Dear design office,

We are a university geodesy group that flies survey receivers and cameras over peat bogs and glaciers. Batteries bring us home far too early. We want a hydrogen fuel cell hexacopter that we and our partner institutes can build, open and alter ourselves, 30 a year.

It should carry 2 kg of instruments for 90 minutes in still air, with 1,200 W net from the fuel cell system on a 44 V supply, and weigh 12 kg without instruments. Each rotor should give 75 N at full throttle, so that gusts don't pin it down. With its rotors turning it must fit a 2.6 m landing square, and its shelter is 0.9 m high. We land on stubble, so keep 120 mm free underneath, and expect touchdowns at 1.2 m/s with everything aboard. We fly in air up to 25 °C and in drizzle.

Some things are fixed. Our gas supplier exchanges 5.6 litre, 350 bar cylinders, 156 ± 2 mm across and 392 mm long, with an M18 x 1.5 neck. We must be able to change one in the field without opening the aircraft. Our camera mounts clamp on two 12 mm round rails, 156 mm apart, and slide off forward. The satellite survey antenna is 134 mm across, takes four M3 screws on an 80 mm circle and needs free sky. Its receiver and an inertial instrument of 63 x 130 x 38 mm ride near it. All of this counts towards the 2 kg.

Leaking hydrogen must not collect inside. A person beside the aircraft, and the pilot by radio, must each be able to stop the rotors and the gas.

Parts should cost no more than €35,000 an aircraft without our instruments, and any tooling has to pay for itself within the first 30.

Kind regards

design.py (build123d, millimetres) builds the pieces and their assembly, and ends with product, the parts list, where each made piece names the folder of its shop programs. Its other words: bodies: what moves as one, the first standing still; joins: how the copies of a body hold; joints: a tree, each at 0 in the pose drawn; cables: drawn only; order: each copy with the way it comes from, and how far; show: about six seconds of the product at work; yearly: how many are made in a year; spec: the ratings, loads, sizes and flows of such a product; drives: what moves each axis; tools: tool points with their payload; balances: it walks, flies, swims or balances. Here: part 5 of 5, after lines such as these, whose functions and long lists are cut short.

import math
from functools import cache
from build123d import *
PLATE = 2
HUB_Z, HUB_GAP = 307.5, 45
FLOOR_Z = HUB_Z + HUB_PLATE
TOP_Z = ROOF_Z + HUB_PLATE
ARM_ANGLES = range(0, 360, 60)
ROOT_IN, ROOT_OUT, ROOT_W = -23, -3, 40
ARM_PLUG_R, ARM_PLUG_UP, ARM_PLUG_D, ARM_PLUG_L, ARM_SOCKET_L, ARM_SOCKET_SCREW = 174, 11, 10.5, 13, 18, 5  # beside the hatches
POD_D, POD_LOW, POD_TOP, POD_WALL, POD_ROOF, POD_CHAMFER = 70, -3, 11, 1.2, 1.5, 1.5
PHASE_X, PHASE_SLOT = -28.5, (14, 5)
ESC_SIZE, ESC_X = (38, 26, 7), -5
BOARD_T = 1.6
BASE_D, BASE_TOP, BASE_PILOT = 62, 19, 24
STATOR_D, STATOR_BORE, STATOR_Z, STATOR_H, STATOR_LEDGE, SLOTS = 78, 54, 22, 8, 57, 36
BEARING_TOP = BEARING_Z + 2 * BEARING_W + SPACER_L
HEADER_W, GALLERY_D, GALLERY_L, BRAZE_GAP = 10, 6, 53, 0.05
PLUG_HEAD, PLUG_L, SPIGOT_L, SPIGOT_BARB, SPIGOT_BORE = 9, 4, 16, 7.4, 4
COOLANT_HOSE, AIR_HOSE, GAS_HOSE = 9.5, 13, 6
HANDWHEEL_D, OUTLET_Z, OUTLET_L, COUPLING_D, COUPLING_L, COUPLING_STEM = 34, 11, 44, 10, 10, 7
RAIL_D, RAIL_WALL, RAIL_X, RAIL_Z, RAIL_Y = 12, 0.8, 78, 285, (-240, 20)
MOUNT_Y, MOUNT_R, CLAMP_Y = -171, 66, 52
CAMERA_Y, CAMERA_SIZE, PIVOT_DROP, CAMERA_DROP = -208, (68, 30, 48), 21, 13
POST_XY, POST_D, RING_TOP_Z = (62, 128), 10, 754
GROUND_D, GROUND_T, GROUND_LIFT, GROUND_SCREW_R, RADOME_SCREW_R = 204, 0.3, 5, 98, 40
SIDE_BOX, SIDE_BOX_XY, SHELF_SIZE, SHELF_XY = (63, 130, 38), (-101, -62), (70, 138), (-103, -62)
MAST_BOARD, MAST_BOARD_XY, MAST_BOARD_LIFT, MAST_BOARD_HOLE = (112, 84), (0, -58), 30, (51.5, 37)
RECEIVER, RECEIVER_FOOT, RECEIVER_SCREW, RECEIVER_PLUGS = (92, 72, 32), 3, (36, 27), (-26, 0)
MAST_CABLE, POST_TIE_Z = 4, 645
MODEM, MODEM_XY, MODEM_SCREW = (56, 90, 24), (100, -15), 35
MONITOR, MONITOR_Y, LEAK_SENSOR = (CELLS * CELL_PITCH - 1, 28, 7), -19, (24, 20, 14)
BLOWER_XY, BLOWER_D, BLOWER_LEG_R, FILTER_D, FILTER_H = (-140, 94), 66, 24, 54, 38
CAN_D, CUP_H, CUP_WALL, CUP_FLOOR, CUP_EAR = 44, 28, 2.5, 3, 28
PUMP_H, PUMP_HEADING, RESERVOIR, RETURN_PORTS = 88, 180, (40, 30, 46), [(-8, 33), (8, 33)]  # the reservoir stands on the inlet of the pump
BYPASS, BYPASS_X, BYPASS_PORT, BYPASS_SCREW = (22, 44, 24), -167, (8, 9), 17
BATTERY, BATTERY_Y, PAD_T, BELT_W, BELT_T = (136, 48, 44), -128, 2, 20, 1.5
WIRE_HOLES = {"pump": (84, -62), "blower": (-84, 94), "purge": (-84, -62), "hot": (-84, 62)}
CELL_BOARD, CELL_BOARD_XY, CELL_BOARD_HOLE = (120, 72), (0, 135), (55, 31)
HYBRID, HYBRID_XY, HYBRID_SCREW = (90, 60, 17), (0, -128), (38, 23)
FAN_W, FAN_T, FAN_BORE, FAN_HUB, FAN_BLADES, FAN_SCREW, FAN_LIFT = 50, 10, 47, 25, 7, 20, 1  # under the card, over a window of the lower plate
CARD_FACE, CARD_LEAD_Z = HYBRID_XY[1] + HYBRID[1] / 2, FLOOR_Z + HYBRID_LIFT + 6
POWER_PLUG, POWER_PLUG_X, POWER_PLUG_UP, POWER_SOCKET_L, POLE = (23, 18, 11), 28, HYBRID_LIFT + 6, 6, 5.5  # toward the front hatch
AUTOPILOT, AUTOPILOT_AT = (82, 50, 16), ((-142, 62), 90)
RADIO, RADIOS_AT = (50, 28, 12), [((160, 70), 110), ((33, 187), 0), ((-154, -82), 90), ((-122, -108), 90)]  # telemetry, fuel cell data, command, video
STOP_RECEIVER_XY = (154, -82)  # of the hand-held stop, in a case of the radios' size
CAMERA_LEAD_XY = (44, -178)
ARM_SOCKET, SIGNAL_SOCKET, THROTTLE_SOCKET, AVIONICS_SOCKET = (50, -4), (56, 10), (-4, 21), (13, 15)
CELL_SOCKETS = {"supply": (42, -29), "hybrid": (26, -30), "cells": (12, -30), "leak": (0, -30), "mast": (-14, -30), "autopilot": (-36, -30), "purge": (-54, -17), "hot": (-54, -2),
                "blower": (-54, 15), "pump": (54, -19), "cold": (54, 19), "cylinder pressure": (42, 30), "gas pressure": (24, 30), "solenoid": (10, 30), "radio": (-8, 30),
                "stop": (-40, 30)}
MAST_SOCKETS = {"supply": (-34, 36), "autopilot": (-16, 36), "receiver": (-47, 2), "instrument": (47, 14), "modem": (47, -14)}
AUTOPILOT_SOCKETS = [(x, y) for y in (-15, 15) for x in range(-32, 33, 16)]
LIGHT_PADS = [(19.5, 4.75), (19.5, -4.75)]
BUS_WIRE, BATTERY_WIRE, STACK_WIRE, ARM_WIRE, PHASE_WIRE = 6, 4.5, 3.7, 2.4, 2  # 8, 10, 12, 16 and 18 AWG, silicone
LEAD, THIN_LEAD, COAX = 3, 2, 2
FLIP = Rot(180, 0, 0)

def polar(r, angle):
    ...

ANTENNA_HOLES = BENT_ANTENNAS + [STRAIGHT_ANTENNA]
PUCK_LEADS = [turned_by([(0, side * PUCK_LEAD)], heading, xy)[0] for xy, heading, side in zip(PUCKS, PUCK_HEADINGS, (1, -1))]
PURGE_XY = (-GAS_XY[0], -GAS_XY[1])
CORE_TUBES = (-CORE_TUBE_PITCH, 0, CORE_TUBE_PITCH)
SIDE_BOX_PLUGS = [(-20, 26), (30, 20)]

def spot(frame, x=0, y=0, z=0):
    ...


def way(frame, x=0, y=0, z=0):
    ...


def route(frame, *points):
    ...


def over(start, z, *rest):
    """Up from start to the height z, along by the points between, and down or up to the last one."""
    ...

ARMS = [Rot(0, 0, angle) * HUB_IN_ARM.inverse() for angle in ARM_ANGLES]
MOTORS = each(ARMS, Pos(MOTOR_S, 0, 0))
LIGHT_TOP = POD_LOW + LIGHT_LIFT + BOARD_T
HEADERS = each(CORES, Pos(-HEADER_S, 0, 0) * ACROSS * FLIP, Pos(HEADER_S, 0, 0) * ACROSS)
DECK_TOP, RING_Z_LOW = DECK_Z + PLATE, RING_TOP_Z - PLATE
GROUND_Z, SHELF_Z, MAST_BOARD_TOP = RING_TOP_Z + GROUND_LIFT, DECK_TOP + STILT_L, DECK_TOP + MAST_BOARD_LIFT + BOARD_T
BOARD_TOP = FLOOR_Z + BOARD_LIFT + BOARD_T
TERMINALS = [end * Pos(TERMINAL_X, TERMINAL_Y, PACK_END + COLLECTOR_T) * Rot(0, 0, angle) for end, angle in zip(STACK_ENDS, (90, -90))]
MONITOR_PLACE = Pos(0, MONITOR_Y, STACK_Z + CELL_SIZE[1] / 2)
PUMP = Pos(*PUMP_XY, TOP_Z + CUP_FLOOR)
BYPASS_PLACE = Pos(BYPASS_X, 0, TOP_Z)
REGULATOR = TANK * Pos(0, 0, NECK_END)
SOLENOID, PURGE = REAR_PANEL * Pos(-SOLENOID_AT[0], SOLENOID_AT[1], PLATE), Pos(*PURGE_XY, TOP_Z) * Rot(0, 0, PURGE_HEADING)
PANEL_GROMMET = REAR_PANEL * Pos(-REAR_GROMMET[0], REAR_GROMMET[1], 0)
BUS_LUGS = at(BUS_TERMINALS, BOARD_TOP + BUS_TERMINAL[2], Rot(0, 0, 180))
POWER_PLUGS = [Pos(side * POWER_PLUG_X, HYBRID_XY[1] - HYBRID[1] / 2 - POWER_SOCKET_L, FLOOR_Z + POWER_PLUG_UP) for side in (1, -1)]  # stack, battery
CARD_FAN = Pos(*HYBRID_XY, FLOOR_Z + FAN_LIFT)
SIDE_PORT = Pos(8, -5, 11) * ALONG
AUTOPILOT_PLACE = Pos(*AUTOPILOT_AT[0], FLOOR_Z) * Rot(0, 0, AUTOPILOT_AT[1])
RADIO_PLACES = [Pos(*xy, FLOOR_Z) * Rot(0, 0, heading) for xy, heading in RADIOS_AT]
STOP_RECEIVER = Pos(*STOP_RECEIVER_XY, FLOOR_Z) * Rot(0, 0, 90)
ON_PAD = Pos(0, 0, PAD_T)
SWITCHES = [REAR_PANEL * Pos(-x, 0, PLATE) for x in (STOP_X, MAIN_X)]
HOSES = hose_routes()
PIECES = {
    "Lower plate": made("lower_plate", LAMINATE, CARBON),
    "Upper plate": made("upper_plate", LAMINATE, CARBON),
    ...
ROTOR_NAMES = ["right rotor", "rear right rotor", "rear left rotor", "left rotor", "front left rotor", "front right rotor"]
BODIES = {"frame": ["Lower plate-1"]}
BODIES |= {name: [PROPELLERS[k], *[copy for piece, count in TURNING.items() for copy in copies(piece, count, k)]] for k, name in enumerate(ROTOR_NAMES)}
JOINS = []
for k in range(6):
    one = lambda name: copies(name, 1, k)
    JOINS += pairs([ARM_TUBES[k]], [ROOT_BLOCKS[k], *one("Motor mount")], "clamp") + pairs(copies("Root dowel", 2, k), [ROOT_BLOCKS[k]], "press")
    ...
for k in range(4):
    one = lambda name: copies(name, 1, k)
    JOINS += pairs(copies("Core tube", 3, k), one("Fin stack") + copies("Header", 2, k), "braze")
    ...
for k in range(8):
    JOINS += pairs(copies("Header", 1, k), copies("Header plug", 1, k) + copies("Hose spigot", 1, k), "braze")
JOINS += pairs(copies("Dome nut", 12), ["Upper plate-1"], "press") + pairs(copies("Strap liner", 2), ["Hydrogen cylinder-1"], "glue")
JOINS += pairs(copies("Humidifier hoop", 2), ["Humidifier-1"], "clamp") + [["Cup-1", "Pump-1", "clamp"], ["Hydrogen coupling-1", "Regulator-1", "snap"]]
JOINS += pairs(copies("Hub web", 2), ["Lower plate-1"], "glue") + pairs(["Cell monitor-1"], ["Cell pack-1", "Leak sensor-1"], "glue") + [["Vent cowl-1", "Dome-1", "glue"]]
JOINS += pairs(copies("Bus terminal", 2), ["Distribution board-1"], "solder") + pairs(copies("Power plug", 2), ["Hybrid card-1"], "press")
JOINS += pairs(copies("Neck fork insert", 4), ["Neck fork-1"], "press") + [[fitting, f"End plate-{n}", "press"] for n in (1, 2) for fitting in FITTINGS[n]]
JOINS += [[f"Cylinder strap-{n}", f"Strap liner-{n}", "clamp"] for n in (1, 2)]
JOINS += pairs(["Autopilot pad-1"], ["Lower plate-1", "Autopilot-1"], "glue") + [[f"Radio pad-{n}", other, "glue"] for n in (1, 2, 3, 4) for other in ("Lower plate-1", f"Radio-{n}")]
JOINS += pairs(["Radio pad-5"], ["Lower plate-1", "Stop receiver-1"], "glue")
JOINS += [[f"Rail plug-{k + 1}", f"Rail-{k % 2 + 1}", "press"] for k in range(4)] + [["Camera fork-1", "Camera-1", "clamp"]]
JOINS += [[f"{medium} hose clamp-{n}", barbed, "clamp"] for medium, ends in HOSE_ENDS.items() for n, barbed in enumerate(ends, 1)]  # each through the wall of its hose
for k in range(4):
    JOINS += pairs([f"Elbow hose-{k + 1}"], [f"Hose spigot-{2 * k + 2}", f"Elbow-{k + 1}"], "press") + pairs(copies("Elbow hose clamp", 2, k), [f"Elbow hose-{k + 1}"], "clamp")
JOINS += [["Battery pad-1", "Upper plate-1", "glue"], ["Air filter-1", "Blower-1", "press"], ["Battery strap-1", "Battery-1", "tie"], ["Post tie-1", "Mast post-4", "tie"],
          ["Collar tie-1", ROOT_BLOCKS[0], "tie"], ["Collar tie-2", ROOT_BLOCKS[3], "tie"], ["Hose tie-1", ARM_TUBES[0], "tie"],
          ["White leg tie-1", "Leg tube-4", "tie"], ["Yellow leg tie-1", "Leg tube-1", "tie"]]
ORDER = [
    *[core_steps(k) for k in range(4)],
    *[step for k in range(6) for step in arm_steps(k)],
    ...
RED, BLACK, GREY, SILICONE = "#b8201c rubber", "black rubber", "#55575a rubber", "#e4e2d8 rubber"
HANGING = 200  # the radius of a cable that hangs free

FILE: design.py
def cable(d, finish, *route, bend=None):
    """Along the corners of route, each rounded as widely as bend, or its neighbours, allow."""
    points = [Vector(p) for p in route]
    legs = [b - a for a, b in zip(points, points[1:])]
    ways = [leg.normalized() for leg in legs]
    turns = [0, *[math.tan(math.radians(u.get_angle(v)) / 2) for u, v in zip(ways, ways[1:])], 0]
    stations = [(points[0], ways[0])]
    for k in range(1, len(legs)):
        r = min(bend or 4 * d, legs[k - 1].length / (turns[k - 1] + turns[k] + 1e-9), legs[k].length / (turns[k] + turns[k + 1] + 1e-9))
        stations += [(points[k] - ways[k - 1] * r * turns[k], ways[k - 1]), (points[k] + ways[k] * r * turns[k], ways[k])]
    stations.append((points[-1], ways[-1]))
    stations = [s for s, after in zip(stations, stations[1:] + [None]) if not after or (after[0] - s[0]).length > 0.5]
    return {"d": d, "finish": finish, "through": [["frame", [round(v, 2) for v in p], [round(v, 3) for v in u]] for p, u in stations]}


def cell_socket(name):
    return spot(Pos(*CELL_BOARD_XY, BOARD_TOP), *CELL_SOCKETS[name])


def mast_socket(name):
    return spot(Pos(*MAST_BOARD_XY, MAST_BOARD_TOP) * FLIP, *MAST_SOCKETS[name], BOARD_T)


def autopilot_socket(k):
    return spot(AUTOPILOT_PLACE * ON_PAD, *AUTOPILOT_SOCKETS[k], AUTOPILOT[2] - 4)


def radio_socket(k, x=-15):
    return spot(RADIO_PLACES[k] * ON_PAD, x, 0, RADIO[2])


def arm_cables(k):
    """Supply and signal from the board to the arm's socket and from its plug through the tube, three phases up to the stator, and the lamp's two leads."""
    hub, arm, motor, found = Rot(0, 0, ARM_ANGLES[k]), ARMS[k], MOTORS[k], []
    esc_in, esc_out, z, plug_z = ESC_X - ESC_SIZE[0] / 2, ESC_X + ESC_SIZE[0] / 2, BOARD_TOP + 2.5, FLOOR_Z + ARM_PLUG_UP
    for d, finish, (x, y), across, up in ((ARM_WIRE, RED, (ARM_SOCKET[0], ARM_SOCKET[1] - 2.5), -1.5, -1.2), (ARM_WIRE, BLACK, (ARM_SOCKET[0], ARM_SOCKET[1] + 2.5), 1.5, -1.2),
                                          (THIN_LEAD, GREY, SIGNAL_SOCKET, 0, 1.2)):
        found.append(cable(d, finish, *route(hub, (x, y, z), (72, y, z), (92, across, z + 4 + up), (125, across, z + 4 + up), (145, across, plug_z + up),
                                             (ARM_PLUG_R - ARM_SOCKET_L + 1, across, plug_z + up))))
        found.append(cable(d, finish, *route(hub, (ARM_PLUG_R + ARM_PLUG_L - 1, across, plug_z + up), (194, across, plug_z + up)), spot(arm, ROOT_IN - 6, across, up + 2),
                           spot(motor, esc_in + 1, across, up + 2)))
    for y in (-4.4, 0, 4.4):
        lying = POD_LOW + ESC_SIZE[2] + PHASE_WIRE / 2
        found.append(cable(PHASE_WIRE, BLACK, *route(motor, (esc_in + 4, y, lying), (PHASE_X - 0.6, y, lying), (PHASE_X - 0.6, y, BASE_TOP - 4), (PHASE_X - 2, y, STATOR_Z - 1)), bend=6.2))
    for (x, y), finish in zip(LIGHT_PADS, (RED, BLACK)):
        found.append(cable(1, finish, *route(motor, (esc_out - 1, -y, LIGHT_TOP + 0.5), (x, -y, LIGHT_TOP + 0.5))))
    return found


def power_cables():
    """Stack and battery come down behind the front hatch to their plugs; the card's bus leads end on the board's bolted terminals."""
    face, drop_y, found = CARD_FACE - 1, -197, []
    for terminal, lug, finish, side in zip(TERMINALS, BUS_LUGS, (RED, BLACK), (1, -1)):
        stack, battery = [spot(plug, side * POLE, 1 - POWER_PLUG[1], 0) for plug in POWER_PLUGS]
        down = lambda end, z: [(end[0], drop_y, z), (end[0], drop_y, end[2]), end]
        start, eye, high = spot(terminal, 0, 10, STACK_WIRE / 2 + 1), spot(lug, 0, 10, BUS_WIRE / 2 + 1), 386 + side * POLE
        found.append(cable(STACK_WIRE, finish, start, (start[0], -90, start[2]), *down(stack, 420)))
        found.append(cable(BATTERY_WIRE, finish, (1 - BATTERY[0] / 2, BATTERY_Y, high), (-88, BATTERY_Y, high), (-88, -176, high), *down(battery, high), bend=3.05 * BATTERY_WIRE))
        found.append(cable(BUS_WIRE, finish, eye, (eye[0], -80, eye[2]), (eye[0], -93, CARD_LEAD_Z), (eye[0], face, CARD_LEAD_Z)))
    fan = spot(CARD_FAN, 14, FAN_W / 2 - 1, FAN_T - 2)
    found.append(cable(THIN_LEAD, BLACK, fan, (fan[0], face + 11, fan[2]), (fan[0], face + 11, CARD_LEAD_Z), (fan[0], face, CARD_LEAD_Z)))
    return found


def hub_cables():
    low, middle, high, top = 339, 343, 347, 351
    left, right = Rot(0, 0, 240), Rot(0, 0, 300)
    stop, main = [spot(switch, 4, 0, -17) for switch in SWITCHES]
    monitor, sensor = spot(MONITOR_PLACE, 20, MONITOR[1] / 2 - 1, 4), spot(MONITOR_PLACE, 0, LEAK_SENSOR[1] / 2 - 1, MONITOR[2] + 3)

    def from_card(x, z):
        return [(x, CARD_FACE - 1, CARD_LEAD_Z), (x, CARD_FACE + 8, CARD_LEAD_Z), (x, CARD_FACE + 24, z)]

    def to_socket(name, z):
        return [(*cell_socket(name)[:2], z), cell_socket(name)]

    def rising(name, layer, hole, z, *between, aside=0):
        """From a socket of the fuel cell board, through a grommet of the upper plate, up to z."""
        return over(cell_socket(name), layer, *between, (WIRE_HOLES[hole][0], WIRE_HOLES[hole][1] + aside, z))

    def through_panel(name, across, up):
        return [*to_socket(name, spot(PANEL_GROMMET, y=up)[2])[::-1], *route(PANEL_GROMMET, (across, up, -22), (across, up, 8))]

    found = [
        cable(4, BLACK, *from_card(32, top), *to_socket("supply", top)),
        cable(LEAD, GREY, *from_card(20, low), (34, 0, low), (34, 60, low), (14, 88, low), *to_socket("hybrid", low)),
        cable(THIN_LEAD, GREY, *from_card(-20, top), (-18, 120, top), (main[0], 165, top), (main[0], 180, main[2]), main),
        cable(THIN_LEAD, GREY, *from_card(-30, top), (-40, 100, top), (-46, 150, top), (stop[0], 165, top), (stop[0], 180, stop[2]), stop),
        cable(THIN_LEAD, GREY, spot(SWITCHES[0], -4, 0, -17), spot(SWITCHES[0], -4, 0, -30), *to_socket("stop", stop[2])),
        cable(LEAD, GREY, (HYBRID[0] / 2 - 1, -112, CARD_LEAD_Z), (60, -112, CARD_LEAD_Z), (84, -96, CARD_LEAD_Z), (116, -90, CARD_LEAD_Z), (*STOP_RECEIVER_XY, CARD_LEAD_Z),
              spot(STOP_RECEIVER * ON_PAD, z=RADIO[2])),
        cable(4, GREY, *over((*THROTTLE_SOCKET, BOARD_TOP), low, (-66, 54), autopilot_socket(1))),
        cable(THIN_LEAD, RED, *over((*AVIONICS_SOCKET, BOARD_TOP), middle, (-60, 53), (-106, 54), autopilot_socket(2))),
        cable(LEAD, GREY, *over(cell_socket("autopilot"), low, (-100, 94), autopilot_socket(4))),
        cable(LEAD, BLACK, *rising("blower", middle, "blower", 376), (BLOWER_XY[0] + 16, BLOWER_XY[1], 376)),
        cable(THIN_LEAD, BLACK, *rising("pump", low, "pump", 397, (62, 60), aside=-1.2), spot(PUMP, 1 - CAN_D / 2, -5, 37)),
        cable(THIN_LEAD, GREY, *rising("cold", high, "pump", 400, (66, 100), (66, 40), aside=1.2), (112, -60, 456), spot(PUMP, 1 - RESERVOIR[0] / 2, 0, PUMP_H + 8)),
        cable(THIN_LEAD, BLACK, *rising("purge", high, "purge", 384, (-62, 20)), (PURGE_XY[0] - 19, WIRE_HOLES["purge"][1], 384), spot(PURGE, 7, -19, 27)),
        cable(THIN_LEAD, GREY, *rising("hot", high, "hot", 376, (-68, 120)), (BYPASS_X, 50, 376), spot(BYPASS_PLACE, 0, BYPASS[1] / 2 - 1, 19)),
        cable(LEAD, GREY, monitor, (monitor[0], -3.4, monitor[2] + 1), (monitor[0], 72, 474), (monitor[0], 72, high), *to_socket("cells", high)),
        cable(THIN_LEAD, GREY, sensor, (0, 72, sensor[2]), (0, 72, high), *to_socket("leak", high)),
        cable(THIN_LEAD, BLACK, *through_panel("solenoid", 1.3, -0.8), *route(SOLENOID, (38, -19, 28), (7, -19, 28))),
        cable(THIN_LEAD, GREY, *through_panel("gas pressure", -1.3, -0.8), spot(SOLENOID * SIDE_PORT, z=19)),
        cable(THIN_LEAD, GREY, *through_panel("cylinder pressure", 0, 1.5), (16, 246, 340), (50, 285, 285), *route(REGULATOR, (*polar(60, -30), OUTLET_Z), (*polar(43, -30), OUTLET_Z))),
        cable(LEAD, GREY, *over(autopilot_socket(3), middle, (-104, 86), (-70, 80), (70, 80), (104, 86), radio_socket(0))),
        cable(THIN_LEAD, GREY, *over(cell_socket("radio"), 333, radio_socket(1))),
        cable(LEAD, GREY, *over(autopilot_socket(6), low, (-178, 20), (-178, -40), radio_socket(2))),
        cable(LEAD, GREY, *over(autopilot_socket(7), high, (-118, 20), radio_socket(3, 14))),
        cable(LEAD, BLACK, (CAMERA_SIZE[0] / 2 - 1, CAMERA_Y, 212), (48, CAMERA_Y, 212), (46, -186, 236), (31.5, -177, 252), (33, -177, 272),
              (*CAMERA_LEAD_XY, 303), (*CAMERA_LEAD_XY, 325), (-56, -172, 325), (-86, -94, low), (-106, -94, low), (*radio_socket(3, 0)[:2], low), radio_socket(3, 0)),
        cable(LEAD, BLACK, (*PUCK_LEADS[1], TOP_Z + 1), (*PUCK_LEADS[1], 340), *route(left, (250, -37, middle), (190, -37, middle)), (-150, -100, middle), (-170, -20, middle),
              (*autopilot_socket(5)[:2], middle), autopilot_socket(5)),
        cable(LEAD, BLACK, (*PUCK_LEADS[0], TOP_Z + 1), (*PUCK_LEADS[0], 340), *route(right, (250, 33, middle), (190, 33, middle)), (118, -98, middle), (90, -88, middle), (0, -40, middle),
              (-100, 6, middle), (*autopilot_socket(0)[:2], middle), autopilot_socket(0)),
    ]
    for place, antenna in zip(RADIO_PLACES, ANTENNA_HOLES):
        plug, corner = route(place * ON_PAD, (RADIO[0] / 2 + 7, 0, RADIO[2] / 2), (RADIO[0] / 2 + 18, 0, RADIO[2] / 2))
        found.append(cable(COAX, "#9a6a48 rubber", plug, *over(corner, 333, (*antenna, HUB_Z + 7))))
    return found


def mast_cables():
    lying, post = DECK_TOP + 9, (POST_XY[0] + POST_D / 2 + MAST_CABLE / 2 + 0.2, -POST_XY[1])
    upper, lower = [spot(Pos(*SIDE_BOX_XY, SHELF_Z + PLATE), SIDE_BOX[0] / 2 + 17, y, z) for y, z in SIDE_BOX_PLUGS]
    front, back = [spot(Pos(*MAST_BOARD_XY, MAST_BOARD_TOP), -RECEIVER[0] / 2 - 17, y, 20) for y in RECEIVER_PLUGS]
    plugged = lambda name: [(*mast_socket(name)[:2], lying), mast_socket(name)]
    under_arm = lambda s, z: route(Rot(0, 0, 240), (s + 4, 25, 340), (s, 24, z), (s, -30, z), (s - 8, -31, z + 34), (180, -31, z + 34))
    return [
        cable(MAST_CABLE, BLACK, upper, (-20, -82, 656), (40, -106, 642), (112, -120, 638), (146, -122, 664), (148, -122, 712), (120, -122, 732), (86, -125, 712), (*post, 674), (*post, POST_TIE_Z), (*post, 622),
              (104, -100, 602), (100, -80, lying), *plugged("instrument"), bend=HANGING),
        cable(LEAD, BLACK, lower, (-25, -32, 651), (22, -72, 634), (66, -118, 646), (114, -108, 650), (140, -78, 622), (160, -20, 590), (156, 0, 560), (MODEM_XY[0] + MODEM[0] / 2 - 1, 0, 560),
              bend=HANGING),
        cable(LEAD, BLACK, (0, 0, GROUND_Z + GROUND_T - 23), (0, 0, 686), (22, 0, 652), (46, 0, 618), (10, 0, 600), (-84, -8, back[2]), (-84, *back[1:]), back, bend=HANGING),
        cable(MAST_CABLE, "copper", front, (-92, *front[1:]), (-118, front[1], 592), (-112, front[1], lying + 3), *plugged("receiver"), bend=HANGING),
        cable(LEAD, BLACK, (MODEM_XY[0] - MODEM[0] / 2 + 1, mast_socket("modem")[1], lying), *plugged("modem")),
        cable(MAST_CABLE, GREY, *plugged("supply")[::-1], (-70, -114, lying), (-84, -152, 554), (-106, -172, 517), (-113, -206, 452), (-117, -240, 400), *under_arm(280, 298),
              (-109, -98, 332), (-84, -84, 332), (-56, -50, 334), (-14, 60, 334), (*cell_socket("mast")[:2], 334), cell_socket("mast"), bend=40),
        cable(MAST_CABLE, GREY, *plugged("autopilot")[::-1], (-78, -116, lying + 11), (-72, -154, lying), (-72, -176, 518), (-92, -203, 470), (-128, -226, 428), (-124, -244, 390), *under_arm(286, 303),
              (-109, -100, 343), (-109, -70, 351), (-109, 10, 351), (*autopilot_socket(8)[:2], 351), autopilot_socket(8), bend=40),
    ]


def hoses():
    finishes = {GAS_HOSE: "#2a56a0 rubber", AIR_HOSE: "#7fa6c4 rubber", COOLANT_HOSE: SILICONE}
    return [cable(d, finishes[d], *points, bend=3.05 * d) for d, routes in HOSES.items() for points in routes]


# Stack, 49 V 28 A, on 12 AWG, and battery, 44 V 135 A for starting, peaks and landing, on 10 AWG: each by a 150 A plug behind the front hatch to the hybrid card,
# which has the fuses and the ground charger's socket, and steps the stack down to the battery's voltage. Its own 12 V feeds its fan, on a two-core lead, whenever the bus is on.
# Bus, 44 V, 30 A in a hover, 80 A steady and 135 A for seconds at full throttle: an 8 AWG pair from the card, bolted to the distribution board, and through its shunts and a 25 A fuse an arm to six XT30 sockets.
# Each motor, 25 A peak: three phase leads from its own speed controller, whose 16 AWG pair and signal lead end in a plug inside the arm's root; it feeds the arm's lamp with 5 V 0.1 A.
# Start: the main switch on the rear panel latches the card's output switch, which puts the battery on the bus, and wakes the card's auxiliary output, 44 V 3 A, fused, for the fuel cell board.
# The fuel cell board runs the blower, makes 12 V 3 A (pump, solenoid, purge valve, mast, each fused) and 5 V (its sensors and its radio, fused), starts the stack and closes the card's stack switch.
# It has no hold on the output switch: if it resets or fails, stack and hydrogen drop out, the battery flies on for three minutes, and the autopilot lands.
# Inputs of the fuel cell board: stack current from the card, every cell's voltage from the monitor, the leak sensor, cylinder and stack gas pressure, and the coolant's thermistors in reservoir (cold)
# and bypass valve (hot), each on its own lead; a serial lead joins it to the autopilot.
# Autopilot, on its own fused 5 V 3 A from the distribution board: one lead to that board (six throttles, bus voltage and current), one to each puck, to the telemetry, command and video radios,
# and to the mast; the camera hangs on the video radio.
# Stop: one pole of the stop switch on the rear panel breaks the 12 V of the hydrogen solenoid; the other closes on the card's trip input, which takes the bus off all six drives,
# so that a broken lead stops nothing. By radio, the autopilot stops the drives and the fuel cell board shuts the solenoid.
# Hand-held stop: its receiver, on the card's 12 V, closes on the same trip input. This also drops the auxiliary output, until the main switch is turned off and on again,
# so the fuel cell board goes dead and the solenoid shuts. A lost signal stops nothing.
# Mast, 12 V 1 A: the mast board feeds the instrument, and makes 9 V for the modem and 5 V for the receiver and its antenna.
# The boards in the hub are varnished against rain.
CABLES = [*power_cables(), *[wire for k in range(6) for wire in arm_cables(k)], *hub_cables(), *mast_cables(), *hoses()]

THRUST = 75  # newtons a rotor, at full throttle

product = {
    "name": "Hydrogen fuel cell hexacopter",
    "yearly": 30,
    "pieces": PIECES,
    "bodies": BODIES,
    "joins": JOINS,
    "joints": [{"name": name, "type": "hinge", "on": "frame", "moves": name, "at": spot(motor, z=BEARING_TOP), "axis": way(motor, z=1)} for name, motor in zip(ROTOR_NAMES, MOTORS)],
    # 100 rpm/V is 0.095 N m/A: 16 A steady, 25 A peak; 3300 rpm under load at 44 V gives the full thrust.
    "drives": [{"joint": name, "by": [f"Stator-{k + 1}", f"Magnet ring-{k + 1}"], "rated": 1.5, "peak": 2.4, "speed": 3300 * 6, "brake": False} for k, name in enumerate(ROTOR_NAMES)],
    # The mast with its instruments and the camera, 1.2 kg as drawn, are part of this payload.
    "tools": [{"on": "Rail-1", "at": [RAIL_X, MOUNT_Y, RAIL_Z], "payload_kg": 2}],
    "balances": True,
    "cables": CABLES,
    "order": ORDER,
    "show": [{"light": True, "seconds": 0.5},
             *[{"move": {name: turns * 360 * (1 if k % 2 else -1) for k, name in enumerate(ROTOR_NAMES)}, "seconds": seconds, "steady": True} for turns, seconds in ((1, 1.5), (4, 1.5), (13, 2.5))]],
    # The stack carries the hover and the auxiliaries, and the battery is kept for the landing. A filling lasts 93 minutes as drawn, and 86 with the full payload.
    "spec": {
        "grams": 12000, "volts": 44, "watts": 1200, "run_hours": 1.5,
        "flows": [{"of": "water", "bar": 1, "bore": 3.5, **{end: spot(header, CORE_TUBES[0], 0, HEADER_W / 2 + SPIGOT_L - 2) for end, header in zip(("in", "out"), HEADERS[2 * k:])}} for k in range(4)],
        "loads": [{"on": f"Propeller cap-{k + 1}", "newtons": THRUST, "way": way(motor, z=1)} for k, motor in enumerate(MOTORS)],
    },
}
